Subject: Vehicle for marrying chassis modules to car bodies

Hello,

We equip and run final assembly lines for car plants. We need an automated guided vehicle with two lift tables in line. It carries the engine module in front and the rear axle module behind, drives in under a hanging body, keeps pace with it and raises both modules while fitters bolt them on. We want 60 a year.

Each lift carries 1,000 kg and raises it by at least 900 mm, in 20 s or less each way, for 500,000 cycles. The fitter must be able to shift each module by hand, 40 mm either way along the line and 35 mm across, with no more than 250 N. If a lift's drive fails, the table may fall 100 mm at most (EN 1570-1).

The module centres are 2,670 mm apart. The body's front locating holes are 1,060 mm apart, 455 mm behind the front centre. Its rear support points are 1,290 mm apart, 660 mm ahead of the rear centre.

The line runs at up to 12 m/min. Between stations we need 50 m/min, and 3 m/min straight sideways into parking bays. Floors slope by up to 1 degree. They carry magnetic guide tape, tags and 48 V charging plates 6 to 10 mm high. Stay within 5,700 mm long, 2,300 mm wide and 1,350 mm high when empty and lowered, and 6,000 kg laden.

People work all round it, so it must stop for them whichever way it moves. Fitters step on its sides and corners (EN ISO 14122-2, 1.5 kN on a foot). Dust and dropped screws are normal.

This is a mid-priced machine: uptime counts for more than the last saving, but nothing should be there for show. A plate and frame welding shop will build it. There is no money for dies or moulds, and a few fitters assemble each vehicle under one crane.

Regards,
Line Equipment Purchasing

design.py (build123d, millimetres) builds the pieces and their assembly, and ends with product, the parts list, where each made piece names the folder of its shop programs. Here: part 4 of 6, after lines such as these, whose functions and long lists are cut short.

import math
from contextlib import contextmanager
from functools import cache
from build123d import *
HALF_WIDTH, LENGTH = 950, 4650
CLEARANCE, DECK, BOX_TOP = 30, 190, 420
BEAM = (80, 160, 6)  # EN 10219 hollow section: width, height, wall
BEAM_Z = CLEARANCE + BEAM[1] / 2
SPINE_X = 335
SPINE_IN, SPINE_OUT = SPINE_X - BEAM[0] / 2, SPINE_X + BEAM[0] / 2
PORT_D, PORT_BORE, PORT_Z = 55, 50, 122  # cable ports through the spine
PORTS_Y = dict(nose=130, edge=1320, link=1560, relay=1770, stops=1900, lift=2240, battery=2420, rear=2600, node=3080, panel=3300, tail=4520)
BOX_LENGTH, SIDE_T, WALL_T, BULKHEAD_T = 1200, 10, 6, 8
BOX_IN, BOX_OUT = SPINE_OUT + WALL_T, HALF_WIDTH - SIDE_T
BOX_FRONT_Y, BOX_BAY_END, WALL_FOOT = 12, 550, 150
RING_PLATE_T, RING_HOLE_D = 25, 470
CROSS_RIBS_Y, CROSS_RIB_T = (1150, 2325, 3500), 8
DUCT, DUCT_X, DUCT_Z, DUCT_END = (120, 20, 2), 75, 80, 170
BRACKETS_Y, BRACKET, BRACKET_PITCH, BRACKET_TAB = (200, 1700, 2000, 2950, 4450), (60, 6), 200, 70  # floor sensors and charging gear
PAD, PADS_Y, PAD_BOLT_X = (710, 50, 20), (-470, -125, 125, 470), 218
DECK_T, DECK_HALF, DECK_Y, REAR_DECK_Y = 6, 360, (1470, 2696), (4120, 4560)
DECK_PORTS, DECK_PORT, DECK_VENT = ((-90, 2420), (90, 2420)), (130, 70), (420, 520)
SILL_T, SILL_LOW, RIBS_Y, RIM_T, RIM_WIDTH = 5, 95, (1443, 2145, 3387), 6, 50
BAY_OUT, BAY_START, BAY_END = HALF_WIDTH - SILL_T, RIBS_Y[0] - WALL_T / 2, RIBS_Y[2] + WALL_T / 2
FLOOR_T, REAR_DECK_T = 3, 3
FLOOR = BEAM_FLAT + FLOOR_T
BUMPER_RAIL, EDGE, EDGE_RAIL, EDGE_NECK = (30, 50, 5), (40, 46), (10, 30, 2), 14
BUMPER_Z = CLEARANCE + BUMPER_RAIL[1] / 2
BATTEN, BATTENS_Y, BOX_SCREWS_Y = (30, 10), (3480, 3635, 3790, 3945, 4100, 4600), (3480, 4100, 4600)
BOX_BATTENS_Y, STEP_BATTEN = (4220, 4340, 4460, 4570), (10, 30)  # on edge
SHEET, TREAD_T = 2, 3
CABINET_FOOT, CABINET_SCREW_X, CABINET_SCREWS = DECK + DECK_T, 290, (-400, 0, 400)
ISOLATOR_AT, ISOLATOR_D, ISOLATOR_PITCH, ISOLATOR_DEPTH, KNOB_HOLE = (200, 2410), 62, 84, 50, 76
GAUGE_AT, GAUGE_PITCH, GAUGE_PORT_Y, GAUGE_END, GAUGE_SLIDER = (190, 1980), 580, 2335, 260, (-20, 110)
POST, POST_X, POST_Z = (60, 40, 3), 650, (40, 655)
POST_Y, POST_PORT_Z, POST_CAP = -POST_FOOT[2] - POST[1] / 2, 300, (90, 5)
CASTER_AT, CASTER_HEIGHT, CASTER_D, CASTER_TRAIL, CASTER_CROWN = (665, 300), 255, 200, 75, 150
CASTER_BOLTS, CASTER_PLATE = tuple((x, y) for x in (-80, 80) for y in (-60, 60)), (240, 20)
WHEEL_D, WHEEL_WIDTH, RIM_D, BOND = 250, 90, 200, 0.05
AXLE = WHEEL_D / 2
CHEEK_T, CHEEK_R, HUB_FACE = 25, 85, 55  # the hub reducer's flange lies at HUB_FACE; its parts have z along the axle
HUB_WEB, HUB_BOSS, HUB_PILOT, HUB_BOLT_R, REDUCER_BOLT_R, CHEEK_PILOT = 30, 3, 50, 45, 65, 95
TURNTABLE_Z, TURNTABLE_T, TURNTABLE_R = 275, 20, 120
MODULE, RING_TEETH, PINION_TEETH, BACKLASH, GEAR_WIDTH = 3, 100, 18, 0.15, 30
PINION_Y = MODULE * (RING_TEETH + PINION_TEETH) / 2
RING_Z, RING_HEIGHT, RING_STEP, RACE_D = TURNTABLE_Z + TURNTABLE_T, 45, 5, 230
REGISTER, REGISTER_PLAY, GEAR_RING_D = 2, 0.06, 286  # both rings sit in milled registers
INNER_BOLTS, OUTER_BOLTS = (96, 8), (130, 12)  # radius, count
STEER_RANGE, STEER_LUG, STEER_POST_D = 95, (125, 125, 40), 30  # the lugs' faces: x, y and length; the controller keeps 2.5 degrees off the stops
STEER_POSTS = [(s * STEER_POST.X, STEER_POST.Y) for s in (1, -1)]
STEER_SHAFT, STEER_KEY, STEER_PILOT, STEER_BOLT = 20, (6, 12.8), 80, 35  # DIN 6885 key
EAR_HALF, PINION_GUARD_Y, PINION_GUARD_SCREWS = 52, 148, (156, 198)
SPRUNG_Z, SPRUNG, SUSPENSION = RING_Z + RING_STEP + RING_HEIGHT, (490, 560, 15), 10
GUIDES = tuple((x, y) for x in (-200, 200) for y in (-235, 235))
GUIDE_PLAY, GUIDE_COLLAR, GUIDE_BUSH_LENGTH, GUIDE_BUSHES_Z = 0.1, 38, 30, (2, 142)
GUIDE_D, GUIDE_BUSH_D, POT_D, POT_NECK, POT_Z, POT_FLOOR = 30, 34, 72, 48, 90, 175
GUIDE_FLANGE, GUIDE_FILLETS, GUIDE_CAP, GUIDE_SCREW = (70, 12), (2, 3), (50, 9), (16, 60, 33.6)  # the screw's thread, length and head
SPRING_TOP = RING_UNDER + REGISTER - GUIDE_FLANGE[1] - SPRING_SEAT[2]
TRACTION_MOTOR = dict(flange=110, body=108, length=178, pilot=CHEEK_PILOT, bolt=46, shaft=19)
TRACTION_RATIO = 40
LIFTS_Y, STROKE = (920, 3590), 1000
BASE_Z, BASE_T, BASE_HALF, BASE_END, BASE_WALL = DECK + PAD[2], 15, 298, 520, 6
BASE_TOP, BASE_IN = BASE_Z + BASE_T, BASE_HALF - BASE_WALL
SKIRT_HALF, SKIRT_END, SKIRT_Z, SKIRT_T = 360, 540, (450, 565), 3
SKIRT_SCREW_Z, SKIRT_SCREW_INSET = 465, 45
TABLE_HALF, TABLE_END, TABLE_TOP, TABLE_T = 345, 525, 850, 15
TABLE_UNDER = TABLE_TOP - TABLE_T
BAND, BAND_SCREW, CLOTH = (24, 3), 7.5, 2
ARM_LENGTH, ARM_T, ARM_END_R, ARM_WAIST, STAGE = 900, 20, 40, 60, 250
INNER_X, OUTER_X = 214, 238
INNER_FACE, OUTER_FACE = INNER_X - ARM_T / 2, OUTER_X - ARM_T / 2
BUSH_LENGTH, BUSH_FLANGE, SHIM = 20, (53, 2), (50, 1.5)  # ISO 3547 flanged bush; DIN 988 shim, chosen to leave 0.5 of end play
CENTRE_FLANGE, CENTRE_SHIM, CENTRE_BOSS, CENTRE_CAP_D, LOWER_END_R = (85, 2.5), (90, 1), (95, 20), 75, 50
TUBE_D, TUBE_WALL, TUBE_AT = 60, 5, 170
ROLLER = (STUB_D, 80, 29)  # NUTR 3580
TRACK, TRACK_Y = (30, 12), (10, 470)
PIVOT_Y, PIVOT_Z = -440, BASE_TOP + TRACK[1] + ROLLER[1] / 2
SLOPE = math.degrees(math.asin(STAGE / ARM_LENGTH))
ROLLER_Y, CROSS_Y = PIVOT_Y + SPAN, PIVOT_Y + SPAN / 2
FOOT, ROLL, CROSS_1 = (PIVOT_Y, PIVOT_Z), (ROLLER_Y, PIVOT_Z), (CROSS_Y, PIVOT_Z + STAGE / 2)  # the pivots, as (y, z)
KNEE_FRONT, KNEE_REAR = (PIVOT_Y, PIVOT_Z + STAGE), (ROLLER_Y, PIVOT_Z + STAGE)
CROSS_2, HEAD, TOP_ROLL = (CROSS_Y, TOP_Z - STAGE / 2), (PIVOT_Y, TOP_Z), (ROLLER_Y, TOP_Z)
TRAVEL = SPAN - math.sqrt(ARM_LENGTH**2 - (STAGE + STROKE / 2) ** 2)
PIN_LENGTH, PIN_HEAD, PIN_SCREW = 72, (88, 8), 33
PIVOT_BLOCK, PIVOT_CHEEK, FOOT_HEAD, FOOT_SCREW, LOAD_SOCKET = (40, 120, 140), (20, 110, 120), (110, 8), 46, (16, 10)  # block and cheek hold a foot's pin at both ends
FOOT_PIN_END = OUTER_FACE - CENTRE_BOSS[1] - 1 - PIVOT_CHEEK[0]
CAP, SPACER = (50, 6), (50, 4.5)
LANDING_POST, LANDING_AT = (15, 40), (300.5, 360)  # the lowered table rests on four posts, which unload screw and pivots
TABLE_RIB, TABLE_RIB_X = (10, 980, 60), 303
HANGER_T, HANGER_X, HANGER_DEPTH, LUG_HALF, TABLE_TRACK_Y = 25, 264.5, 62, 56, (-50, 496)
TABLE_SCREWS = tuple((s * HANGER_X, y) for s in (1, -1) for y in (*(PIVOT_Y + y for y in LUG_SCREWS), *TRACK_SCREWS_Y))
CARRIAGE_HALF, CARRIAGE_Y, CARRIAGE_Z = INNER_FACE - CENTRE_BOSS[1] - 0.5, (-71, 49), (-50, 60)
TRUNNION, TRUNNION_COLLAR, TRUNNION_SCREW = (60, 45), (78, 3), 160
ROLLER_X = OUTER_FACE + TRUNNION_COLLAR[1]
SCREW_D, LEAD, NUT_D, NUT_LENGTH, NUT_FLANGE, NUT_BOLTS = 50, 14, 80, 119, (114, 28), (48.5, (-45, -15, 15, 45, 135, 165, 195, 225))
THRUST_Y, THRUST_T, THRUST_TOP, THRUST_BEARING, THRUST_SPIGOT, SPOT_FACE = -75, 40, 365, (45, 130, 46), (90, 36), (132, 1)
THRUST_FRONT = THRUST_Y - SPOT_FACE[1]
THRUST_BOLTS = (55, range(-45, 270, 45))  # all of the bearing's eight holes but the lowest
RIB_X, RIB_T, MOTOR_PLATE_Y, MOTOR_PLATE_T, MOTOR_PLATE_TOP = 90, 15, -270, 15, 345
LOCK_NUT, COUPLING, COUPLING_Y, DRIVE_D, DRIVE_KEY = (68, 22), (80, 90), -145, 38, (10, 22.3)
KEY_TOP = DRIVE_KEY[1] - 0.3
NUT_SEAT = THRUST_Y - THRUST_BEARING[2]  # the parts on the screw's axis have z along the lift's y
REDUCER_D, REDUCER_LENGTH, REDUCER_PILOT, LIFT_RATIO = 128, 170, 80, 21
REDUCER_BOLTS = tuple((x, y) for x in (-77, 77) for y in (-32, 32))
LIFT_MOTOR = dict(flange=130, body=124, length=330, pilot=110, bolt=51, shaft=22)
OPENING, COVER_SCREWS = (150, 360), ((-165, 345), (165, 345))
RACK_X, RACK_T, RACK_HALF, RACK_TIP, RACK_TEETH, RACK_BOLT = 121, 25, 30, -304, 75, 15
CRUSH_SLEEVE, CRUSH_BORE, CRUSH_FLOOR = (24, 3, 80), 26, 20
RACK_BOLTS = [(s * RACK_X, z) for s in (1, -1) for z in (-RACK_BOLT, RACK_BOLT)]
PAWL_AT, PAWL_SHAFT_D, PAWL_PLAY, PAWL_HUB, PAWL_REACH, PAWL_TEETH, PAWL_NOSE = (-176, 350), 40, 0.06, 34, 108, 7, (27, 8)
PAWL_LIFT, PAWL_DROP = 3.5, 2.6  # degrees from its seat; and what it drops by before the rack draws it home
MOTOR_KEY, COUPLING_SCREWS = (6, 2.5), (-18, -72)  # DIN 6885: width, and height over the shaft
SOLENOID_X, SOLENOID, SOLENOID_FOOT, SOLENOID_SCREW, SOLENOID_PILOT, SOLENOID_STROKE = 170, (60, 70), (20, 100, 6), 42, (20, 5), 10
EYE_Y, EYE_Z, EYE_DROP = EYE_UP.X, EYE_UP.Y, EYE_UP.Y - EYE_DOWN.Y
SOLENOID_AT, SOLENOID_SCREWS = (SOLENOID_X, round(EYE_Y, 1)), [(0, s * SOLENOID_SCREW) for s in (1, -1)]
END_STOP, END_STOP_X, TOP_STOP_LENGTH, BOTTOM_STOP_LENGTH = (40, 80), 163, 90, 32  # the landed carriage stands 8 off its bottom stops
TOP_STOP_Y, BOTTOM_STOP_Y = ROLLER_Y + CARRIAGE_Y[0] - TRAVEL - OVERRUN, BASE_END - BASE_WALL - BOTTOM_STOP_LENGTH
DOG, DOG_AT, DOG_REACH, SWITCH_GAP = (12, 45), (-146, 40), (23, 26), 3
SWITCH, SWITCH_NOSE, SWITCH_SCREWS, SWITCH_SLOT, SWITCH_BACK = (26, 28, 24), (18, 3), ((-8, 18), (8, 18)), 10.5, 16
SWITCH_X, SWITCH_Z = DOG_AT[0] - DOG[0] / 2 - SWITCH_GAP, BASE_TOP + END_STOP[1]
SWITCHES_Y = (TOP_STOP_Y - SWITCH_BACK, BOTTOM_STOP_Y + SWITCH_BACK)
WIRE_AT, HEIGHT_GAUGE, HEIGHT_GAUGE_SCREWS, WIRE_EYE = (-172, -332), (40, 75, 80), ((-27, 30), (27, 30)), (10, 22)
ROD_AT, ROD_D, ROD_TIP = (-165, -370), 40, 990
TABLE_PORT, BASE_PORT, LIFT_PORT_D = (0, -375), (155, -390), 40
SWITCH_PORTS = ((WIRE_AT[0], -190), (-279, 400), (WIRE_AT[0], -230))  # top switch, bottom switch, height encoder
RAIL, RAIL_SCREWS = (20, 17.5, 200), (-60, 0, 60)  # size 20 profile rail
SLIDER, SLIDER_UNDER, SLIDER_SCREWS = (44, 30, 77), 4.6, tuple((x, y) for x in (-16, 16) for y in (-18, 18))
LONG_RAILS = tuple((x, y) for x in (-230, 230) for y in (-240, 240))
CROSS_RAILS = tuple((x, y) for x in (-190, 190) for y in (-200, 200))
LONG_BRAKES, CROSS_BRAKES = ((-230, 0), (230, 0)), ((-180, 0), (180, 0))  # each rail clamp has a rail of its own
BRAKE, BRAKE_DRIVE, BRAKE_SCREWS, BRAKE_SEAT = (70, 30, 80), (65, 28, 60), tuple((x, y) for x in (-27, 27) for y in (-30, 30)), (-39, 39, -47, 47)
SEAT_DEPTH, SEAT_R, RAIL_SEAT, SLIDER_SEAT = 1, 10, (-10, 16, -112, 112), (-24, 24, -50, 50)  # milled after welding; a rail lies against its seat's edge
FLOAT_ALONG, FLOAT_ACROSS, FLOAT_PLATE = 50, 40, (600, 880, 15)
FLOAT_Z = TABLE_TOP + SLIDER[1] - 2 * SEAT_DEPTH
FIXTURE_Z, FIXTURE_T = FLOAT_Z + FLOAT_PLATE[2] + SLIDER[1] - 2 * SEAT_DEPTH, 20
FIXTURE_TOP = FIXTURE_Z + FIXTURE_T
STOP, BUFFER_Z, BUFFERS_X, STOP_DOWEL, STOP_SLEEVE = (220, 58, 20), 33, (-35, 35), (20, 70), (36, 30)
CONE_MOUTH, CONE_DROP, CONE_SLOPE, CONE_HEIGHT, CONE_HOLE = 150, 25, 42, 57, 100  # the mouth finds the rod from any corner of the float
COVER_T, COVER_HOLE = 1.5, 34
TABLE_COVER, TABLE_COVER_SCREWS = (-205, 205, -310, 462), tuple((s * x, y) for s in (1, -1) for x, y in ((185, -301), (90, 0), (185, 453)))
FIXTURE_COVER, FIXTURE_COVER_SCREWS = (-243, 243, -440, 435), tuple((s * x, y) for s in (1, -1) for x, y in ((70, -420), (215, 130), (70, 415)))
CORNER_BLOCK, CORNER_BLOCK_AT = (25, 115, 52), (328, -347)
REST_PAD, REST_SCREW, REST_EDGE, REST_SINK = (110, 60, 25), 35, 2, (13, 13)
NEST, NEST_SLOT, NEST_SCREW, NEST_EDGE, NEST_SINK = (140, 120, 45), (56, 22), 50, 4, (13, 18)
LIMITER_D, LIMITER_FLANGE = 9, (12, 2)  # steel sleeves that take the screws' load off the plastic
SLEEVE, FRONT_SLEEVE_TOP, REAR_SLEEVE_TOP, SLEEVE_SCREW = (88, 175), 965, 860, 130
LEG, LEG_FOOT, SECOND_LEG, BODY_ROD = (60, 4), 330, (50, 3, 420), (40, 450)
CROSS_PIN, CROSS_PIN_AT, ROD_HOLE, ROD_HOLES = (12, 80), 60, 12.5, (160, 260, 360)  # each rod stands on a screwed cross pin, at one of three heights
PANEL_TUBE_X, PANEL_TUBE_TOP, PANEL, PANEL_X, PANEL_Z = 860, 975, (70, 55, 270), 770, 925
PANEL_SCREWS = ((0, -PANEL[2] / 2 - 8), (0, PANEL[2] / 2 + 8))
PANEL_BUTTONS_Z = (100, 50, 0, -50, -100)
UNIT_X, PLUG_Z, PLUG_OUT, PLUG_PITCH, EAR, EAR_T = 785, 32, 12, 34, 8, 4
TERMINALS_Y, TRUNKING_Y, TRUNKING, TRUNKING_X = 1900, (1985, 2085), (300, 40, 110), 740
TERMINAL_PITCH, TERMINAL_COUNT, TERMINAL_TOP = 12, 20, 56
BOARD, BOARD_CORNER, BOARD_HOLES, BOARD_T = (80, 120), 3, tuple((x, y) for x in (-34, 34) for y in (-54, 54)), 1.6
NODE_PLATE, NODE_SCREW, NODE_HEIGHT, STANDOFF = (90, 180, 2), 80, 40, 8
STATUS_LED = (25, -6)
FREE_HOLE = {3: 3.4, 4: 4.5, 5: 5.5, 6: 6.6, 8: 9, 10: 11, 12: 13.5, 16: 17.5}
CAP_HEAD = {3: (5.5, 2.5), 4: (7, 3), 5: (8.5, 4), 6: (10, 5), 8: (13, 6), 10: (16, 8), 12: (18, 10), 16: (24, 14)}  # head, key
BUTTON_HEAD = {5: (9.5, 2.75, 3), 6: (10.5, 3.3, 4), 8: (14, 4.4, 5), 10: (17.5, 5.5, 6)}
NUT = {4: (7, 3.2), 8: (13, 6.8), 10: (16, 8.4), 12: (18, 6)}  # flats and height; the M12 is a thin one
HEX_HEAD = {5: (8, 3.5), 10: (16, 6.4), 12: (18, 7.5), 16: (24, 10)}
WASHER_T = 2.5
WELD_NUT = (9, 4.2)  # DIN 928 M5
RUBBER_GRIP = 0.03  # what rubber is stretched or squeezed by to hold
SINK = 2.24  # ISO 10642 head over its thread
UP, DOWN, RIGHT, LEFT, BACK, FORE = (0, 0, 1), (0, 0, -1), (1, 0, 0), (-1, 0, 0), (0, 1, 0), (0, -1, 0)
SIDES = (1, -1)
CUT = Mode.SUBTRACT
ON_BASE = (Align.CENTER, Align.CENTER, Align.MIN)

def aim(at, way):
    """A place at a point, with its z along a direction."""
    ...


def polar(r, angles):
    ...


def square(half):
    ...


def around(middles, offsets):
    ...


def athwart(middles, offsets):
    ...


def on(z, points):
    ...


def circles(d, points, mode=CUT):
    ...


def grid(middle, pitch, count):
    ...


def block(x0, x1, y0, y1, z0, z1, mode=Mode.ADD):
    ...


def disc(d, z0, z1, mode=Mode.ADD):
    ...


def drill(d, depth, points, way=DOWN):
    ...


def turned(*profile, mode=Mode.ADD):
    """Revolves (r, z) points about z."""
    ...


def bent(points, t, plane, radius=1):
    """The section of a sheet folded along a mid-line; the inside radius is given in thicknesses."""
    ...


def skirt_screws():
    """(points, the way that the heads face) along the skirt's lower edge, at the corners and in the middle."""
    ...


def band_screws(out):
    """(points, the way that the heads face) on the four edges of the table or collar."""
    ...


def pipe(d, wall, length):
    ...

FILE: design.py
def make_isolator():
    with BuildPart() as part:
        with BuildSketch():
            RectangleRounded(ISOLATOR_PITCH + 18, 72, 8)
            circles(FREE_HOLE[5], [(s * ISOLATOR_PITCH / 2, 0) for s in SIDES])
        extrude(amount=4)
        disc(ISOLATOR_D - 2, -ISOLATOR_DEPTH, 0)
        disc(16, -20, 4, CUT)
    return part.part


def make_isolator_knob():
    with BuildPart() as part:
        disc(16, -20, 4)
        disc(KNOB_HOLE - 4, 4, 18)
        block(-8, 8, -34, 34, 18, 34)
    return part.part


def make_follow_gauge():
    with BuildPart() as part:
        block(-35, 35, -GAUGE_PITCH / 2 - 15, GAUGE_PITCH / 2 + 15, 0, 12)
        for s in SIDES:
            block(s * 18, s * 26, -GAUGE_END, GAUGE_END, 7, 12, CUT)
            block(s * 14, s * 26, -GAUGE_END, GAUGE_END, 4, 7, CUT)
            block(-26, 26, s * GAUGE_END, s * (GAUGE_END + 15), 12, 38)
        drill(FREE_HOLE[5], 12, [(0, s * GAUGE_PITCH / 2, 12) for s in SIDES])
    return part.part


def make_gauge_slider():
    """The lanyard of the body's hanger is hooked into its eye, and draws it along as the vehicle lags or leads."""
    y0, y1 = GAUGE_SLIDER
    with BuildPart() as part:
        block(-25.95, 25.95, y0, y1, 12.05, 48)
        for s in SIDES:
            block(s * 18.05, s * 25.95, y0, y1, 6, 13)
            block(s * 14.05, s * 25.95, y0, y1, 4.05, 6.95)
        with BuildSketch(Plane.YZ):
            circles(24, [((y0 + y1) / 2, 56)], Mode.ADD)
            circles(12, [((y0 + y1) / 2, 56)])
        extrude(amount=2, both=True)
    return part.part


def make_trunking():
    l, w, h = TRUNKING
    with BuildPart() as part:
        Box(l, w, h, align=ON_BASE)
        block(-l, l, 2 - w / 2, w / 2 - 2, 2, h, CUT)
        with Locations(*on(h, grid((0, 0), (15, 0), (19, 1)))):
            Box(6, w, 130, mode=CUT)
        drill(FREE_HOLE[4], 2, [(s * (l / 2 - 15), 0, 2) for s in SIDES])
    return part.part


def make_terminal_row():
    """On a 35 mm DIN rail."""
    l = TRUNKING[0]
    with BuildPart() as part:
        block(-l / 2, l / 2, -17.5, 17.5, 0, 2)
        block(-TERMINAL_PITCH * TERMINAL_COUNT / 2, TERMINAL_PITCH * TERMINAL_COUNT / 2, -22, 22, 2, TERMINAL_TOP - 12)
        with Locations(*on(TERMINAL_TOP - 12, grid((0, 0), (TERMINAL_PITCH, 0), (TERMINAL_COUNT, 1)))):
            Box(TERMINAL_PITCH - 2, 28, 12, align=ON_BASE)
        drill(FREE_HOLE[4], 2, [(s * (l / 2 - 15), 0, 2) for s in SIDES])
    return part.part


def make_node_board():
    with BuildPart() as part:
        with BuildSketch():
            RectangleRounded(*BOARD, BOARD_CORNER)
            circles(3.2, BOARD_HOLES)
        extrude(amount=BOARD_T)
    return part.part


def make_node_plate():
    w, l, t = NODE_PLATE
    with BuildPart() as part:
        with BuildSketch():
            RectangleRounded(w, l, 3)
            circles(4.2, BOARD_HOLES)
            circles(FREE_HOLE[4], [(0, s * NODE_SCREW) for s in SIDES])
        extrude(amount=t)
    return part.part


def make_node_cover():
    w, l, t = NODE_PLATE
    half = [(l / 2, t / 2), (BOARD[1] / 2 + 5, t / 2), (BOARD[1] / 2 + 5, NODE_HEIGHT)]
    with BuildPart() as part:
        extrude(bent(half + [(-y, z) for y, z in half[::-1]], t, Plane.YZ.offset(-w / 2)), w, dir=RIGHT)
        drill(FREE_HOLE[4], t, [(0, s * NODE_SCREW, t) for s in SIDES])
        drill(12, t, [(*STATUS_LED, NODE_HEIGHT + t / 2)])
    return part.part


# ================================================================ fasteners
def shank(d, length):
    return [(0, -length), (d / 2 - 0.6, -length), (d / 2, 0.6 - length)]


def hex_socket(key_size, top, depth):
    with BuildSketch(Plane.XY.offset(top)) as socket:
        RegularPolygon(key_size / 2, 6, major_radius=False)
    extrude(socket.sketch, -depth, mode=CUT)


def make_cap_screw(d, length):
    head, key_size = CAP_HEAD[d]
    with BuildPart() as part:
        turned(*shank(d, length), (d / 2, 0), (head / 2, 0), (head / 2, 0.9 * d), (head / 2 - 0.08 * d, d), (0, d))
        hex_socket(key_size, d, 0.55 * d)
    return part.part


def make_button_screw(d, length):
    head, height, key_size = BUTTON_HEAD[d]
    with BuildPart() as part:
        turned(*shank(d, length), (d / 2, 0), (head / 2, 0), (head / 2, 0.15 * height), (0.42 * head, 0.55 * height), (0.26 * head, height), (0, height))
        hex_socket(key_size, height, 0.6 * height)
    return part.part


def make_countersunk_screw(d, length, head_d=None):
    head = (head_d or SINK * d) / 2
    with BuildPart() as part:
        turned(*shank(d, length), (d / 2, d / 2 - head), (head, 0), (0, 0))
        hex_socket(0.6 * d, 0, 0.4 * d)
    return part.part


def make_hex_bolt(d, length):
    flats, height = HEX_HEAD[d]
    with BuildPart() as part:
        with BuildSketch():
            RegularPolygon(flats / 2, 6, major_radius=False)
        extrude(amount=height)
        turned(*shank(d, length), (d / 2, 0), (0, 0))
    return part.part


def make_set_screw(d, length):
    with BuildPart() as part:
        turned(*shank(d, length), (d / 2, 0), (0, 0))
        hex_socket(d / 2, 0, 0.45 * d)
    return part.part


def make_nut(d):
    flats, height = NUT[d]
    with BuildPart() as part:
        with BuildSketch():
            RegularPolygon(flats / 2, 6, major_radius=False)
            Circle(d / 2, mode=CUT)
        extrude(amount=height)
    return part.part


def make_weld_nut():
    side, height = WELD_NUT
    with BuildPart() as part:
        Box(side, side, height, align=ON_BASE)
        Hole(2.5)
    return part.part


def make_shaft_washer():
    return pipe(28, 10.7, WASHER_T)


def make_stop_dowel():
    """Pressed in from above, up to its head."""
    r, l = STOP_DOWEL[0] / 2 + 0.025, STOP_DOWEL[1]
    with BuildPart() as part:
        turned((0, 0), (r - 2, 0), (r, 2), (r, l), (14, l), (14, l + 3), (13, l + 4), (0, l + 4))
    return part.part


def make_stop_sleeve():
    d, length = STOP_SLEEVE
    return pipe(d, (d - STOP_DOWEL[0] * (1 - RUBBER_GRIP)) / 2, length)


def make_standoff():
    return pipe(4.2, 0.6, STANDOFF)


# ================================================================ putting it together
# Each call of put() gives a copy its place, its body and its step in the order of assembly.
# Screws of the drive units, lifts and floats are of class 10.9 or better and are set with medium threadlocker, which isn't listed as a join
places, bodies, order, joins = {}, {"frame": []}, [], []
joints, loops, couples, stops, springs, slings, drives, tools, carries, wheels, cables = ([] for _ in range(11))
stations, benches = [Location()], [order]
HALF_TURN = Pos(0, LENGTH, 0) * Rot(0, 0, 180)
ENDS = (("front", Location()), ("rear", HALF_TURN))


def point(p):
    return [round(v, 3) for v in (stations[-1] * Pos(*p)).position]


def direction(way):
    return [round(a - b, 4) for a, b in zip((stations[-1] * Pos(*way)).position, stations[-1].position)]


@contextmanager
def station(place):
    stations.append(stations[-1] * place)
    yield
    stations.pop()


def step(names, way, travel):
    if not any("put" in earlier for earlier in benches[-1]):
        benches[-1].append({"put": names})
    elif isinstance(way, list):
        benches[-1].append({"put": names, "path": [direction(move) for move in way]})
    else:
        benches[-1].append({"put": names, "from": direction(way), "travel": travel})


@contextmanager
def bench(name, way=UP, travel=1200):
    benches.append([])
    yield
    steps = benches.pop()
    benches[-1].append({"group": name, "steps": steps})
    step(["@" + name], way, travel)


def copy_of(piece, place, body):
    places.setdefault(piece, []).append(stations[-1] * place)
    name = f"{piece}-{len(places[piece])}"
    bodies.setdefault(body, []).append(name)
    return name


def put(piece, place=Location(), body="frame", way=UP, travel=500, weld=(), press=(), **other):
    name = copy_of(piece, place, body)
    step([name], way, travel)
    for how, mates in dict(weld=weld, press=press, **other).items():
        joins.extend([name, mate, how] for mate in ([mates] if isinstance(mates, str) else mates))
    return name


def put_unit(*parts, way=UP, travel=500):
    """The parts of one bought unit, each (piece, place, body), in one step."""
    names = [copy_of(*part) for part in parts]
    step(names, way, travel)
    return names


def screws(kind, d, length, points, way=UP, body="frame", travel=20):
    """Screws whose heads bear at the points and face along way."""
    names = [copy_of(f"{kind} M{d}x{length}", aim(p, way), body) for p in points]
    step(names, way, length + travel)
    return names


def nuts(d, points, way, body="frame", travel=30, path=None):
    step([copy_of(f"Nut M{d}", aim(p, way), body) for p in points], path or way, travel)


def lengthwise(x, y=0, z=0, sy=1):
    """For a plate drawn in (y, z)."""
    return Plane((x, y, z), x_dir=(0, sy, 0), z_dir=(sy, 0, 0)).location


def crosswise(y, sx=1, x=0, z=0):
    """For a plate drawn in (x, z)."""
    return Plane((x, y, z), x_dir=(sx, 0, 0), z_dir=(0, -sx, 0)).location


def level(z, sx=1, y=0):
    """For a plate drawn in (x, y)."""
    return Plane((0, y, z), x_dir=(sx, 0, 0), z_dir=(0, 0, sx)).location


def joint(name, kind, parent, body, at, axis, **more):
    joints.append({"name": name, "type": kind, "on": parent, "moves": body, "at": point(at), "axis": list(axis), **more})


def fit_frame():
    spine = {1: put("Spine beam", Pos(SPINE_X, LENGTH / 2, BEAM_Z))}
    ribs = [put("Cross rib", crosswise(y), weld=spine[1]) for y in CROSS_RIBS_Y]
    spine[-1] = put("Spine beam", Pos(-SPINE_X, LENGTH / 2, BEAM_Z), way=LEFT, weld=ribs)
    both = list(spine.values())
    bridges = [put("Sensor bridge", level(DUCT_Z - BRACKET[1] / 2, y=y), weld=both) for y in BRACKETS_Y]
    for s in SIDES:
        put("Cable duct", Pos(s * DUCT_X, LENGTH / 2, DUCT_Z) * Rot(0, 0, 90), way=FORE, travel=LENGTH, weld=bridges)
    for y in (middle + dy for middle in LIFTS_Y for dy in PADS_Y):
        put("Lift pad", Pos(0, y, DECK), weld=both)
    deck = put("Deck plate", Pos(0, 0, DECK), weld=both)
    sides, bulkheads, sills, box_fronts = {1: [], -1: []}, {1: [], -1: []}, {}, []
    for (end, turn), sign in zip(ENDS, SIDES):
        with station(turn):
            cross = put(f"{end.title()} beam", Pos(0, BEAM[0] / 2, BEAM_Z) * Rot(0, 0, -90), way=FORE, weld=both)
            for s in SIDES:
                side, out = s * sign, (s, 0, 0)
                bulkhead = put("Bulkhead", crosswise(BOX_LENGTH - BULKHEAD_T / 2, s), way=out, travel=700, weld=spine[side])
                wall = put("Box wall", lengthwise(s * (SPINE_OUT + WALL_T / 2)), weld=[spine[side], bulkhead])
                plate = put("Box side", lengthwise(s * (HALF_WIDTH - SIDE_T / 2)), way=out, weld=[cross, bulkhead])
                put("Caster plate", level(CASTER_HEIGHT + CASTER_PLATE[1] / 2, s), weld=[wall, plate])
                partition = put("Box partition", crosswise(BOX_BAY_END - WALL_T / 2, s), weld=[wall, plate])
                scanner = s < 0
                front = put("Scanner box front" if scanner else "Box front", crosswise(BOX_FRONT_Y + WALL_T / 2, s), way=FORE, weld=[cross, wall, plate])
                box_fronts.append((front, aim((s * POST_X, BOX_FRONT_Y, POST_PORT_Z), FORE), turn))
                if s > 0:
                    put("Ring plate", level(BOX_TOP - RING_PLATE_T / 2), weld=[wall, plate, bulkhead, partition])
                else:
                    put("Box top", level(BOX_TOP - WALL_T / 2, s), weld=[wall, plate, bulkhead])
                for y in BATTENS_Y:
                    put("Batten", level(BOX_TOP + BATTEN[1] / 2, s, LENGTH - y), weld=[wall, plate])
                for y in BOX_BATTENS_Y:
                    put("Box batten", Pos(s * (BOX_IN + BOX_OUT) / 2, LENGTH - y, BOX_TOP + BATTEN[1]), weld=[wall, plate])
                sides[side].append(plate)
                bulkheads[side].append(bulkhead)
    put("Rear deck", Pos(0, sum(REAR_DECK_Y) / 2, DECK), weld=both)
    for s, hand in zip(SIDES, ("Left", "Right")):
        out = (s, 0, 0)
        floor = put(f"{hand} bay floor", level(FLOOR - FLOOR_T / 2, s), way=out, travel=700, weld=[spine[s], *bulkheads[s]])
        ribs = [put("Bay rib", crosswise(y, s), weld=[spine[s], floor]) for y in RIBS_Y]
        sill = put("Sill", lengthwise(s * (HALF_WIDTH - SILL_T / 2)), way=out, weld=[floor, *ribs, *sides[s]])
        put("Bay rim", level(DECK - RIM_T / 2, s), weld=[sill, *ribs])
        put("Bumper rail", Pos(s * (HALF_WIDTH + BUMPER_RAIL[0] / 2), LENGTH / 2, BUMPER_Z) * Rot(0, 90 - 90 * s, 0), way=out, weld=[sill, *sides[s]])
        sills[s] = sill
    for x, y in DECK_PORTS:
        put("Deck grommet", Pos(x, y, CABINET_FOOT), travel=40, snap=deck)
    for front, place, turn in box_fronts:
        with station(turn):
            put("Grommet", place, way=FORE, travel=40, snap=front)
    for s in SIDES:
        put("Lead sleeve", aim((s * BAY_OUT, PORTS_Y["edge"], BUMPER_Z), (-s, 0, 0)), way=(-s, 0, 0), travel=60, press=sills[s])
        for y in PORTS_Y.values():
            put("Port sleeve", aim((s * SPINE_IN, y, PORT_Z), (-s, 0, 0)), way=[(-100 * s, 0, 0), (0, 0, -200)], snap=spine[s])


def fit_caster(name, x, y):
    fork, wheel = f"{name} caster fork", f"{name} caster wheel"
    with station(Pos(x, y, 0)):
        axle = (0, CASTER_TRAIL, CASTER_D / 2)
        parts = put_unit(("Caster top", Location(), "frame"), ("Caster fork", Location(), fork), ("Caster wheel", aim(axle, RIGHT), wheel), way=DOWN, travel=300)
        screws("Hex bolt", 12, 30, on(CASTER_HEIGHT - 12, CASTER_BOLTS), DOWN)
        joint(f"{name} caster swivel", "hinge", "frame", fork, (0, 0, CASTER_HEIGHT - 20), UP)
        joint(wheel, "hinge", fork, wheel, axle, RIGHT)
        wheels.append([wheel, parts[2]])


def fit_drive_unit(end):
    sprung, swivel, wheel, rotor, pinion = (f"{end} {n}" for n in ("sprung plate", "turntable", "wheel", "traction rotor", "pinion"))
    axle = lambda x=0: aim((x, 0, AXLE), RIGHT)
    ring = lambda x, points: [(x, y, AXLE + z) for y, z in points]
    shafts = [put("Guide shaft", Pos(x, y, POT_Z - SUSPENSION), way=DOWN, travel=420) for x, y in GUIDES]
    for x, y in GUIDES:
        put("Guide cap", Pos(x, y, BOX_TOP), travel=30)
        put("Guide screw", Pos(x, y, BOX_TOP + GUIDE_CAP[1]), travel=80)
    with bench(f"{end} drive unit", DOWN, 450):
        turntable = put("Turntable", Pos(0, 0, TURNTABLE_Z), swivel)
        put("Drive cheek", axle(HUB_FACE + CHEEK_T / 2), swivel, DOWN, 100, weld=turntable)
        case, hub, sun = put_unit(("Hub reducer", axle(), swivel), ("Hub reducer output", axle(), wheel), ("Hub reducer input", axle(), rotor), way=LEFT, travel=100)
        motor_face = HUB_FACE + CHEEK_T
        screws("Cap screw", 10, 40, ring(motor_face, polar(REDUCER_BOLT_R, (0, 90, 180, 270))), RIGHT, swivel)
        with bench(f"{end} wheel", LEFT, 200):
            rim = put("Wheel hub", axle(), wheel)
            tyre = put("Tyre", axle(), wheel, RIGHT, 150, glue=rim)  # the tread is cast on the primed hub and bonds to it
        screws("Cap screw", 10, 30, ring(-WHEEL_WIDTH / 2 - HUB_BOSS, polar(HUB_BOLT_R, 6)), LEFT, wheel)
        motor, shaft = put_unit(("Traction motor", axle(motor_face), swivel), ("Traction rotor", axle(motor_face), rotor), way=RIGHT, travel=100)
        screws("Cap screw", 8, 30, ring(motor_face + 12, square(TRACTION_MOTOR["bolt"])), RIGHT, swivel)
        under = Pos(0, PINION_Y, TURNTABLE_Z)
        steering = put_unit(("Steering motor", under, swivel), ("Steering shaft", under, pinion), way=DOWN, travel=300)
        screws("Cap screw", 6, 25, on(TURNTABLE_Z - 10, around([(0, PINION_Y)], square(STEER_BOLT))), DOWN, swivel)
        teeth = put("Steering pinion", Pos(0, PINION_Y, RING_Z + RING_STEP), pinion, travel=60)
        put("Shaft washer", Pos(0, PINION_Y, RING_Z + RING_STEP + GEAR_WIDTH), pinion, travel=30)
        screws("Button screw", 6, 16, [(0, PINION_Y, RING_Z + RING_STEP + GEAR_WIDTH + WASHER_T)], UP, pinion)
        _, gear_ring = put_unit(("Slewing inner ring", Pos(0, 0, RING_Z), swivel), ("Slewing gear ring", Pos(0, 0, RING_Z), sprung), travel=100)
        screws("Cap screw", 10, 60, on(RING_Z + RING_HEIGHT - REGISTER, polar(*INNER_BOLTS)), UP, swivel)
        put("Pinion guard", Pos(0, 0, TURNTABLE_Z), swivel, BACK, 120)
        for s in SIDES:
            screws("Cap screw", 4, 8, [(s * (EAR_HALF + SHEET), y, TURNTABLE_Z + TURNTABLE_T / 2) for y in PINION_GUARD_SCREWS], (s, 0, 0), swivel)
        with bench(f"{end} sprung plate", UP, 200):
            plate = put("Sprung plate", Pos(0, 0, SPRUNG_Z), sprung)
            pots = [put("Spring pot", Pos(x, y, POT_Z), sprung, travel=200, weld=plate) for x, y in GUIDES]
            posts = [put("Steering stop", Pos(x, y, TURNTABLE_Z), sprung, DOWN, 100, weld=plate) for x, y in STEER_POSTS]
            for (x, y), pot in zip(GUIDES, pots):
                for z, way in zip(GUIDE_BUSHES_Z, (DOWN, UP)):
                    put("Guide bush", Pos(x, y, POT_Z + z), sprung, way, 160, press=pot)
        screws("Cap screw", 10, 35, on(SPRUNG_Z + SPRUNG[2], polar(*OUTER_BOLTS)), UP, sprung)
        for x, y in GUIDES:
            spring = put("Suspension spring", Pos(x, y, POT_Z + POT_FLOOR), sprung, travel=150)
            put("Spring seat", Pos(x, y, SPRING_TOP), travel=30)
            springs.append({"copy": spring, "from": [sprung, point((x, y, POT_Z + POT_FLOOR))], "to": ["frame", point((x, y, SPRING_TOP))]})
    caps = [put("End cap", aim((x, y, POT_Z - SUSPENSION), DOWN), way=DOWN, travel=250) for x, y in GUIDES]
    screws("Hex bolt", 12, 25, on(POT_Z - SUSPENSION - CAP[1], GUIDES), DOWN)
    travel, steer = f"{end} suspension", f"{end} steering"
    joint(travel, "slide", "frame", sprung, (0, 0, SPRUNG_Z), UP, range=[-SUSPENSION, SUSPENSION])  # the lower half lets the wheel follow a dip
    stops.extend([{"joint": travel, "at": -SUSPENSION, "between": [pots[0], caps[0]]}, {"joint": travel, "at": SUSPENSION, "between": [pots[0], shafts[0]]}])
    joint(steer, "hinge", sprung, swivel, (0, 0, RING_Z + RING_HEIGHT / 2), UP, range=[-STEER_RANGE, STEER_RANGE])
    stops.extend({"joint": steer, "at": -s * STEER_RANGE, "between": [turntable, post]} for s, post in zip(SIDES, posts))
    joint(pinion, "hinge", swivel, pinion, (0, PINION_Y, TURNTABLE_Z), UP)
    joint(wheel, "hinge", swivel, wheel, (0, 0, AXLE), RIGHT)
    joint(rotor, "hinge", swivel, rotor, (motor_face, 0, AXLE), RIGHT)
    couples.append({"follows": pinion, "drive": steer, "ratio": RING_TEETH / PINION_TEETH, "between": [teeth, gear_ring], "planet": True})
    couples.append({"follows": rotor, "drive": wheel, "ratio": TRACTION_RATIO, "between": [sun, hub], "unit": True})
    # Steering: 1.27 N m x 40 x 100 / 18 x 0.9; turning the tread on the spot asks 140 N m.
    drives.append({"joint": wheel, "by": [motor, shaft], "rated": 240, "peak": 600, "speed": 450, "brake": True})
    drives.append({"joint": steer, "by": steering, "rated": 250, "peak": 600, "speed": 45, "brake": False})
    wheels.append([wheel, tyre])


def outward(s, x, pivot):
    return aim((s * x, *pivot), (s, 0, 0))


def fit_inner_frame(name, middle, pivots, way=UP):
    lower = middle == CROSS_1
    with bench(name, way, 600):
        arm, piece = lambda s: lengthwise(s * INNER_X, *middle) * Rot(0, 0, -SLOPE), "Lower inner arm" if lower else "Inner arm"
        arms = {1: put(piece, arm(1), name)}
        tubes = [put("Cross tube", arm(-1) * Pos(x, 0, ARM_T / 2), name, LEFT, 100, weld=arms[1]) for x in (-TUBE_AT, TUBE_AT)]
        arms[-1] = put(piece, arm(-1), name, LEFT, 100, weld=tubes)
        bosses = {(s, pivot): put("Centre boss", outward(s, INNER_FACE - CENTRE_BOSS[1] / 2, pivot), name, (-s, 0, 0), 60, weld=arms[s]) for s in SIDES for pivot in (ROLL, CROSS_1) if lower}
        for s in SIDES:
            for pivot in pivots:
                kind, collar, seat = ("Centre", CENTRE_FLANGE, [arms[s], bosses[s, pivot]]) if (s, pivot) in bosses else ("Pivot", BUSH_FLANGE, arms[s])
                put(f"{kind} bush", outward(s, INNER_X + ARM_T / 2, pivot), name, (s, 0, 0), 60, press=seat)
                put(f"{kind} shim", outward(s, INNER_X + ARM_T / 2 + collar[1], pivot), name, (s, 0, 0), 30)


def fit_lower_outer_arm(s, body):
    with bench(f"{body} {s + 2}", (s, 0, 0), 100):
        arm = put("Lower outer arm", lengthwise(s * OUTER_X, *CROSS_1) * Rot(0, 0, SLOPE), body)
        boss = put("Centre boss", outward(s, OUTER_FACE - CENTRE_BOSS[1] / 2, FOOT), body, (-s, 0, 0), 60, weld=arm)
        put("Centre bush", outward(s, OUTER_FACE + ARM_T, FOOT), body, (s, 0, 0), 60, press=[arm, boss])


def fit_caps(x, pivots, body):
    for s in SIDES:
        for pivot in pivots:
            put("Centre cap" if pivot == CROSS_1 else "End cap", outward(s, x, pivot), body, (s, 0, 0), 60)
        screws("Hex bolt", 12, 25, [(s * (x + CAP[1]), *p) for p in pivots], (s, 0, 0), body)


def fit_pivot_pins(pins, x, pivot, screw, body):
    for s, pin in zip(SIDES, pins):
        put(pin, outward(s, x, pivot), body, (s, 0, 0), 140)
        screws("Cap screw", 8, 25, [(s * (x + PIN_HEAD[1]), pivot[0] + k * screw, pivot[1]) for k in SIDES], (s, 0, 0), body)


def fit_bands(z, up, body):
    for points, way in band_screws(CLOTH + BAND[1]):
        out = Vector(way) * ((TABLE_HALF if way[0] else TABLE_END) + CLOTH + BAND[1] / 2)
        put(f"{'Long' if way[0] else 'Short'} {'foot' if up > 0 else 'rim'} band", Plane(out + Vector(0, 0, z), x_dir=Vector(0, 0, up).cross(Vector(way)), z_dir=way).location, body, way, 100)
        screws("Button screw", 5, 16, on(z + up * BAND_SCREW, points), way, body)

def fit_lift(end):
    lower_outer, lower_inner, upper_outer, upper_inner, carriage, table, screw, rotor, pawl, armature = (
        f"{end} {n}" for n in ("lower outer arms", "lower inner arms", "upper outer arms", "upper inner arms", "carriage", "table", "ball screw", "lift rotor", "pawls", "armature"))
    onward = lambda y: Plane((0, y, PIVOT_Z), x_dir=LEFT, z_dir=BACK).location
    forward = lambda y: aim((0, y, PIVOT_Z), FORE)
    face = lambda y, points: [(x, y, PIVOT_Z + z) for x, z in points]
    with bench(f"{end} lift"):
        plate = put("Base plate", Pos(0, 0, BASE_Z))
        thrust = put("Thrust block", forward(THRUST_FRONT + THRUST_T / 2), weld=plate)
        ribs = [put("Drive rib", lengthwise(s * (RIB_X + RIB_T / 2)), weld=[plate, thrust]) for s in SIDES]
        put("Motor plate", forward(MOTOR_PLATE_Y + MOTOR_PLATE_T / 2), weld=ribs)
        walls = []
        for s in SIDES:
            put("Top stop", Pos(s * END_STOP_X, TOP_STOP_Y, BASE_TOP), weld=plate)
            put("Rack rest", Pos(s * RACK_X, PAWL_AT[0] - PAWL_REACH, BASE_TOP), weld=plate)
            put("Roller track", Pos(s * (ROLLER_X + ROLLER[2] / 2), sum(TRACK_Y) / 2, BASE_TOP), weld=plate)
            put("Pivot cheek", lengthwise(s * (FOOT_PIN_END + PIVOT_CHEEK[0] / 2), *FOOT), weld=plate)
            bearing = put("Pivot block", lengthwise(s * (BASE_IN - PIVOT_BLOCK[0] / 2), *FOOT, sy=s), weld=plate)
            walls.append(put("Base side", lengthwise(s * (BASE_HALF - BASE_WALL / 2)), weld=[plate, bearing]))
        ends = [put("Base end", crosswise(s * (BASE_END - BASE_WALL / 2)), weld=[plate, *walls]) for s in SIDES]
        for s in SIDES:
            put("Bottom stop", Pos(s * END_STOP_X, BOTTOM_STOP_Y, BASE_TOP), weld=[plate, ends[0]])
        skirt = put("Skirt", Pos(0, 0, SKIRT_Z[1]), weld=walls + ends)
        posts = [put("Landing post", Pos(s * LANDING_AT[0], k * LANDING_AT[1], SKIRT_Z[1]), weld=skirt) for s in SIDES for k in SIDES]
        put("Bellows collar", Pos(0, 0, SKIRT_Z[1]), weld=skirt)

        put("Lift grommet", Pos(*BASE_PORT, BASE_TOP), travel=60, snap=plate)
        for x, y in SWITCH_PORTS:
            put("Switch grommet", aim((x, y, BASE_Z), DOWN), way=DOWN, travel=40, snap=plate)

        put_unit(("Thrust bearing", onward(THRUST_Y), "frame"), ("Thrust bearing inner ring", onward(THRUST_Y), screw), way=[(0, -45, 0), (0, 0, 700)])
        screws("Cap screw", 8, 100, face(THRUST_FRONT + THRUST_T, polar(*THRUST_BOLTS)), BACK)
        nuts(8, face(NUT_SEAT, polar(*THRUST_BOLTS)), FORE)
        with station(Pos(0, *PAWL_AT) * Rot(-PAWL_LIFT, 0, 0)):
            for s in SIDES:
                put("Pawl", lengthwise(s * RACK_X), pawl)
                for k in range(2):
                    put("Pivot shim", outward(s, RIB_X + RIB_T + k * SHIM[1] + 0.5, (0, 0)), pawl)
            put("Pawl shaft", aim((0, 0, 0), RIGHT), pawl, LEFT, 600)
            screws("Set screw", 8, 16, [(s * RACK_X, 0, (PAWL_SHAFT_D - PAWL_PLAY) / 2 + 16) for s in SIDES], UP, pawl)
        with station(Pos(*SOLENOID_AT, BASE_TOP)):
            solenoid = put_unit(("Solenoid", Location(), "frame"), ("Solenoid shaft", Location(), armature))
            screws("Cap screw", 4, 16, on(SOLENOID_FOOT[2], SOLENOID_SCREWS))
        put("Pawl pin", aim((RACK_X + RACK_T / 2, EYE_Y, EYE_Z), RIGHT), pawl, [(70, 0, 0), (0, 0, 500)])
        for y in SWITCHES_Y:
            with station(Pos(SWITCH_X, y, SWITCH_Z) * Rot(0, 0, 90)):
                put("Limit switch", way=[(-30, 0, 0), (0, 0, 500)])
                screws("Cap screw", 4, 30, on(SWITCH[2], SWITCH_SCREWS))
        with station(Pos(*WIRE_AT, BASE_TOP)):
            put("Height encoder")
            screws("Cap screw", 4, 16, on(EAR_T, HEIGHT_GAUGE_SCREWS))
        put("Centring rod", Pos(*ROD_AT, BASE_TOP))
        screws("Hex bolt", 16, 35, [(*ROD_AT, BASE_Z)], DOWN)

        with bench(f"{end} scissors", UP, 900):
            fit_inner_frame(lower_inner, CROSS_1, (ROLL, CROSS_1, KNEE_FRONT))
            shaft = lambda pivot, body, piece="Scissor shaft": put(piece, aim((0, *pivot), RIGHT), body, LEFT, 600)
            upper_arm = lambda s: put("Upper outer arm", lengthwise(s * OUTER_X, *CROSS_2) * Rot(0, 0, SLOPE), upper_outer, (s, 0, 0), 100)
            shaft(CROSS_1, lower_outer, "Centre shaft")
            shaft(KNEE_FRONT, upper_outer)
            fit_lower_outer_arm(1, lower_outer)
            upper_arm(1)
            shaft(KNEE_REAR, lower_outer)
            shaft(CROSS_2, upper_outer)
            shaft(TOP_ROLL, upper_outer, "Roller shaft")
            fit_inner_frame(upper_inner, CROSS_2, (KNEE_REAR, CROSS_2, HEAD), LEFT)
            fit_lower_outer_arm(-1, lower_outer)
            upper_arm(-1)
            fit_caps(OUTER_FACE + ARM_T, (CROSS_1, KNEE_REAR), lower_outer)
            fit_caps(OUTER_FACE + ARM_T, (KNEE_FRONT, CROSS_2), upper_outer)
            yoke = put("Carriage", Pos(0, *ROLL), carriage, DOWN, 200)
            for s in SIDES:
                out = (s, 0, 0)
                put("Trunnion", outward(s, CARRIAGE_HALF, ROLL), carriage, out, 150, press=yoke)
                put("Track roller", outward(s, ROLLER_X, ROLL), carriage, out, 60)
                put("Track roller", outward(s, OUTER_FACE + ARM_T, TOP_ROLL), upper_outer, out, 60)
                put("Pin spacer", outward(s, OUTER_FACE, HEAD), table, out, 60)
                put("Table lug", lengthwise(s * HANGER_X, *HEAD), table, out, 100)
                put("Table track", lengthwise(s * HANGER_X), table, out, 100)
            screws("Set screw", 8, 30, [(s * TRUNNION_SCREW, ROLLER_Y, PIVOT_Z + TRUNNION[0] / 2 + 30.03) for s in SIDES], UP, carriage, 100)
            for y, reach, way in zip(CARRIAGE_Y, DOG_REACH, (FORE, BACK)):
                with station(aim((DOG_AT[0], ROLLER_Y + y, PIVOT_Z + DOG_AT[1]), way)):
                    screws("Set screw", *DOG, [(0, 0, reach)], UP, carriage)
                    put("Thin nut M12", Location(), carriage, travel=40)
            fit_caps(ROLLER_X + ROLLER[2], (ROLL,), carriage)
            fit_caps(OUTER_FACE + ARM_T + ROLLER[2], (TOP_ROLL,), upper_outer)
            fit_pivot_pins(("Pivot pin", "Pivot pin"), HANGER_X + HANGER_T / 2, HEAD, PIN_SCREW, table)
        for s in SIDES:
            put("Centre shim", outward(s, OUTER_FACE + ARM_T + CENTRE_FLANGE[1], FOOT), lower_outer, travel=150)
        fit_pivot_pins(("Load pin", "Foot pin"), BASE_HALF, FOOT, FOOT_SCREW, "frame")

        nut_face = ROLLER_Y + CARRIAGE_Y[1]
        spindle, nut = put_unit(("Ball screw", onward(0), screw), ("Ball nut", onward(nut_face), carriage), way=BACK, travel=800)
        screws("Cap screw", 8, 45, face(nut_face + NUT_FLANGE[1], polar(*NUT_BOLTS)), BACK, carriage)
        put("Lock nut", onward(NUT_SEAT), screw, FORE, 500)
        put("Coupling", onward(COUPLING_Y), screw, FORE, 500)
        at = forward(MOTOR_PLATE_Y)
        _, output, sun = put_unit(("Lift reducer", at, "frame"), ("Lift reducer output", at, screw), ("Lift reducer input", at, rotor), way=FORE, travel=400)
        screws("Cap screw", 8, 25, face(MOTOR_PLATE_Y - 12, REDUCER_BOLTS), FORE)
        screws("Set screw", 8, 12, [(0, COUPLING_Y + y, PIVOT_Z - KEY_TOP - 12) for y in COUPLING_SCREWS], DOWN, screw, 150)
        motor_face = MOTOR_PLATE_Y - REDUCER_LENGTH
        motor = put_unit(("Lift motor", forward(motor_face), "frame"), ("Lift rotor", forward(motor_face), rotor), way=FORE, travel=300)
        screws("Cap screw", 8, 25, face(motor_face - 12, square(LIFT_MOTOR["bolt"])), FORE)
        for s in SIDES:
            put("Arrester rack", lengthwise(s * RACK_X, 0, PIVOT_Z), carriage, FORE, 950)
        sleeve_seat = ROLLER_Y + CARRIAGE_Y[0] + CRUSH_FLOOR
        step([copy_of("Crush sleeve", aim(p, BACK), carriage) for p in face(sleeve_seat, RACK_BOLTS)], BACK, 200)
        screws("Cap screw", 16, 130, face(sleeve_seat + CRUSH_SLEEVE[2], RACK_BOLTS), BACK, carriage)  # drawn to 75 N m only, half of what a sleeve bears
        put("Service cover", crosswise(BASE_END + SHEET / 2), way=BACK, travel=60)
        screws("Button screw", 6, 10, [(x, BASE_END + SHEET, z) for x, z in COVER_SCREWS], BACK)

        for points, way in skirt_screws():
            screws("Button screw", 5, 8, on(SKIRT_SCREW_Z, points), way)
        bellows = put("Bellows", Pos(0, 0, SKIRT_Z[1]))
        fit_bands(SKIRT_Z[1], 1, "frame")
        with bench(f"{end} table", UP, 300):
            top = put("Table plate", Pos(0, 0, TABLE_UNDER), table)
            for s in SIDES:
                put("Stop block", crosswise(s * (TABLE_END - STOP[2] / 2), z=TABLE_TOP), table, weld=top)
                put("Corner block", Pos(s * CORNER_BLOCK_AT[0], CORNER_BLOCK_AT[1], TABLE_TOP), table, weld=top)
            table_ribs = [put("Table rib", Pos(s * TABLE_RIB_X, 0, TABLE_UNDER - TABLE_RIB[2]), table, DOWN, weld=top) for s in SIDES]
            put("Rod guard", Pos(*ROD_AT, TABLE_TOP), table, weld=top)
            put("Wire anchor", aim((*WIRE_AT, TABLE_UNDER), DOWN), table, DOWN, 80)
            put("Lift grommet", Pos(*TABLE_PORT, TABLE_TOP), table, travel=60, snap=top)
        screws("Countersunk screw", 10, 30, on(TABLE_TOP, TABLE_SCREWS), UP, table)
        put("Table cover", Pos(0, 0, TABLE_TOP), table, travel=200)
        screws("Button screw", 5, 8, on(TABLE_TOP + COVER_T, TABLE_COVER_SCREWS), UP, table)
        fit_bands(TABLE_TOP, -1, table)
    screws("Hex bolt", 12, 35, [(s * PAD_BOLT_X, y, DECK) for s in SIDES for y in PADS_Y], DOWN)

    lift = f"{end} lift"
    joint(lift, "slide", "frame", table, (0, *HEAD), UP, range=[0, STROKE])
    joint(lower_outer, "hinge", "frame", lower_outer, (0, *FOOT), RIGHT)
    joint(lower_inner, "hinge", lower_outer, lower_inner, (0, *CROSS_1), RIGHT)
    joint(upper_inner, "hinge", lower_outer, upper_inner, (0, *KNEE_REAR), RIGHT)
    joint(upper_outer, "hinge", lower_inner, upper_outer, (0, *KNEE_FRONT), RIGHT)
    joint(carriage, "slide", "frame", carriage, (0, *ROLL), FORE, range=[0, round(TRAVEL + 0.1, 1)])
    joint(screw, "hinge", "frame", screw, (0, NUT_SEAT, PIVOT_Z), BACK)
    joint(rotor, "hinge", "frame", rotor, (0, motor_face, PIVOT_Z), BACK)
    joint(f"{end} arrester", "hinge", "frame", pawl, (0, *PAWL_AT), RIGHT, range=[0, PAWL_DROP])
    joint(armature, "slide", "frame", armature, (*SOLENOID_AT, BASE_TOP + SOLENOID[1] / 2), DOWN, range=[0, round(EYE_DROP + 0.05, 1)])
    loops.append({"between": [armature, pawl], "type": "slot", "along": BACK, "at": point((SOLENOID_X, EYE_Y, EYE_Z)), "axis": RIGHT})
    for pair, pivot in (((upper_inner, table), HEAD), ((upper_outer, upper_inner), CROSS_2), ((lower_inner, carriage), ROLL)):
        loops.append({"between": pair, "at": point((0, *pivot)), "axis": RIGHT})
    loops.append({"between": [table, upper_outer], "type": "slot", "along": BACK, "at": point((0, *TOP_ROLL)), "axis": RIGHT})
    couples.append({"follows": screw, "drive": carriage, "ratio": 360 / LEAD, "between": [spindle, nut], "unit": True})
    couples.append({"follows": rotor, "drive": screw, "ratio": LIFT_RATIO, "between": [sun, output], "unit": True})
    slings.append([bellows, "frame", table])
    stops.append({"joint": lift, "at": 0, "between": [table_ribs[0], posts[0]]})
    # 14.3 N m x 21 x 0.95 = 285 N m on a lead of 14 at 0.9 pulls 115 kN. At the bottom, where they are weakest, the scissors give 1 / 6.9 of it, less 4% for their bushes.
    # The stroke takes 11 s, fastest at the bottom; the speed is its mean
    # The scissors' ratio falls from 6.9 to 1.3 as they rise, and the driver's torque limit falls with it, so that the table's peak is 1.5 times the rating at every height.
    # The safety relay works the table's force out from load pin and height. It bars rising at 1.15 times the rated load, or at 3 kN over what it weighed at lift-off.
    # The last 30 under the car are run at 10 mm/s, so that the table then stops within 1.
    # The coupling bears 1000 N m, against 428 at the driver's peak and 567 from the brake.
    drives.append({"joint": lift, "by": motor, "rated": 15900, "peak": 23800, "speed": 91, "brake": True})
    # At full stroke and at the top switch they lie on ramps or lands, and swing straight out. Where their contact shows them hooked, the carriage first rises 3.
    # Without current their weight and the solenoid's spring drop them, and the load wedges them in.
    # If the drive parts under the rated load, they catch the table within 15 at the top and 75 near the posts;
    # within 30 and 100 while it is being lowered, for the last 200 of the way down are run at 40 mm/s, and relay and coil let go within 30 ms.
    # The crush sleeves yield at 186 kN, over the drive's peak of 172. They give up to 6 and keep the blow under 300 kN, against the 520 kN proof load of the racks' four M16 10.9 bolts.
    # The solenoid lifts one pawl by its pin, and the shaft takes the other along.
    drives.append({"joint": f"{end} arrester", "by": solenoid, "rated": 2.4, "peak": 3, "speed": 200, "brake": False})


def fit_slides(rails, brakes, z, turn, lower, upper):
    """Four rails with their sliders, and two with clamps whose drives lie under the plate; gives a clamp and its rail."""
    rail_screws, place = [(0, v, 9) for v in RAIL_SCREWS], lambda x, y: Pos(x, y, z - SEAT_DEPTH) * Rot(0, 0, turn)
    for x, y in rails:
        with station(place(x, y)):
            put("Guide rail", Location(), lower)
            screws("Cap screw", 5, 20, rail_screws, UP, lower)
            put("Guide slider", Location(), upper, (0, -math.copysign(1, x if turn else y), 0), 150)
    for x, y in brakes:
        with station(place(x, y) * Rot(0, 0, 180 if x > 0 and not turn else 0)):
            pair = put_unit(("Rail clamp", Location(), upper), ("Clamp rail", Location(), lower))
            screws("Cap screw", 5, 20, rail_screws[::2], UP, lower)
    return pair


def fit_float(end, weld_fixture):
    table, middle, fixture = f"{end} table", f"{end} float plate", f"{end} fixture"
    buffers, z = [], TABLE_TOP + BUFFER_Z
    for s in SIDES:
        buffers.append([put("Buffer", aim((x, s * (TABLE_END - STOP[2]), z), (0, -s, 0)), table, (0, -s, 0), 60) for x in BUFFERS_X][0])
        put("End cap", aim((0, s * TABLE_END, z), (0, s, 0)), table, (0, s, 0), 40)
        screws("Cap screw", 12, 25, [(0, s * (TABLE_END + CAP[1]), z)], (0, s, 0), table)
        for k in SIDES:
            y, out = s * (TABLE_END - STOP[2] / 2), (k, 0, 0)
            with bench(f"{end} stop bolt {s + 2}{k + 2}", out, 80):
                screws("Hex bolt", 10, 50, [(k * (STOP[0] / 2 + 4), y, z)], out, table)
                step([copy_of("Nut M10", aim((k * (STOP[0] / 2 - 30), y, z), out), table)], (-k, 0, 0), 40)
    long_clamp = fit_slides(LONG_RAILS, LONG_BRAKES, TABLE_TOP, 0, table, middle)
    plate = put("Float plate", Pos(0, 0, FLOAT_Z), middle)
    screws("Countersunk screw", 5, 20, on(FLOAT_Z + FLOAT_PLATE[2], around(LONG_RAILS, SLIDER_SCREWS)), UP, middle)
    screws("Countersunk screw", 6, 25, on(FLOAT_Z + FLOAT_PLATE[2], around(LONG_BRAKES, BRAKE_SCREWS)), UP, middle)
    cross_clamp = fit_slides(CROSS_RAILS, CROSS_BRAKES, FLOAT_Z + FLOAT_PLATE[2], -90, middle, fixture)
    with bench(f"{end} fixture frame"):
        top = put(f"{end.title()} fixture plate", Pos(0, 0, FIXTURE_Z), fixture)
        cone = put("Centring cone", Pos(*ROD_AT, FIXTURE_Z - CONE_DROP), fixture, DOWN, 80, weld=top)
        put("Cone cap", Pos(*ROD_AT, FIXTURE_Z - CONE_DROP + CONE_HEIGHT), fixture, weld=cone)
        weld_fixture(top, fixture)
        dowel = put("Stop dowel", Pos(0, 0, FIXTURE_TOP - STOP_DOWEL[1]), fixture, UP, 300, press=top)
        sleeve = put("Stop sleeve", Pos(0, 0, FIXTURE_TOP - STOP_DOWEL[1] + 3), fixture, DOWN, 50, press=dowel)
    screws("Countersunk screw", 5, 25, on(FIXTURE_TOP, athwart(CROSS_RAILS, SLIDER_SCREWS)), UP, fixture)
    screws("Countersunk screw", 6, 30, on(FIXTURE_TOP, athwart(CROSS_BRAKES, BRAKE_SCREWS)), UP, fixture)
    put("Fixture cover", Pos(0, 0, FIXTURE_TOP), fixture)
    screws("Button screw", 5, 8, on(FIXTURE_TOP + COVER_T, FIXTURE_COVER_SCREWS), UP, fixture)
    # Two clamps hold 1600 N each way, with or without current; 0.3 m/s2 on a slope of 1 degree asks 590. With a table up the vehicle keeps to the line's 12 m a minute.
    # They open while the fitter holds the float button on this fixture's own panel, and in the last 110 of the way down, where the cone centres the fixture.
    free = dict(after={f"{end} lift": 110})
    along, across = f"{end} float along", f"{end} float across"
    joint(along, "slide", table, middle, (0, 0, FLOAT_Z), BACK, range=[-FLOAT_ALONG, FLOAT_ALONG], holds_by=long_clamp, **free)
    joint(across, "slide", middle, fixture, (0, 0, FIXTURE_Z), RIGHT, range=[-FLOAT_ACROSS, FLOAT_ACROSS], holds_by=cross_clamp, **free)
    for s, buffer in zip(SIDES, buffers):
        stops.extend([{"joint": along, "at": s * FLOAT_ALONG, "between": [plate, buffer]}, {"joint": across, "at": s * FLOAT_ACROSS, "between": [sleeve, plate]}])
    tools.append({"on": top, "at": point((0, 0, FIXTURE_TOP)), "payload_kg": 1000})
    carries.append({"on": [top], "newtons": 9810})
    return top


def fit_pad(piece, place, body):
    """A rest pad or a nest, with its two screws."""
    nest = "nest" in piece.lower()
    sleeve, half, seat, length = ("Nest sleeve", NEST_SCREW, NEST[2] - NEST_SINK[1], 35) if nest else ("Pad sleeve", REST_SCREW, REST_PAD[2] - REST_SINK[1], 20)
    with station(place):
        put(piece, Location(), body, travel=100)
        step([copy_of(sleeve, Pos(s * half, 0, 0), body) for s in SIDES], UP, 50)
        screws("Cap screw", 6, length, [(s * half, 0, seat + LIMITER_FLANGE[1]) for s in SIDES], UP, body)


def fit_locators(plate, body, *sets):
    for piece, points in sets:
        for x, y in points:
            put(piece, Pos(x, y, FIXTURE_TOP), body, press=plate)


def weld_sleeve(x, y, top, leg, to, body):
    sleeve = put("Pin sleeve", Pos(x, y, top), body, (math.copysign(1, x), 0, 0), 150, weld=to)
    return sleeve, put(leg, Pos(x, y, LEG_FOOT), body, DOWN, 100, weld=sleeve)


def fit_body_rod(x, y, sleeve_top, top, body):
    rod = put("Body rod", Pos(x, y, top), body)
    screws("Set screw", *CROSS_PIN, [(x, y - CROSS_PIN[1] / 2, sleeve_top - CROSS_PIN_AT)], FORE, body)
    screws("Set screw", 10, 30, [(x, y - BODY_ROD[0] / 2 - 30, sleeve_top - SLEEVE_SCREW)], FORE, body)
    return rod


def fit_panel(place, body):
    """A lift and its float answer only to their own panel, and only while a button is held."""
    with station(place):
        caps = [(f"{colour} button", Pos(0, y, PANEL[1]), body) for colour, y in zip(("Yellow", "Green", "Black", "Black", "Grey"), PANEL_BUTTONS_Z)]
        put_unit(("Lift panel", Location(), body), *caps, travel=100)
        screws("Cap screw", 5, 8, on(3, PANEL_SCREWS), UP, body)
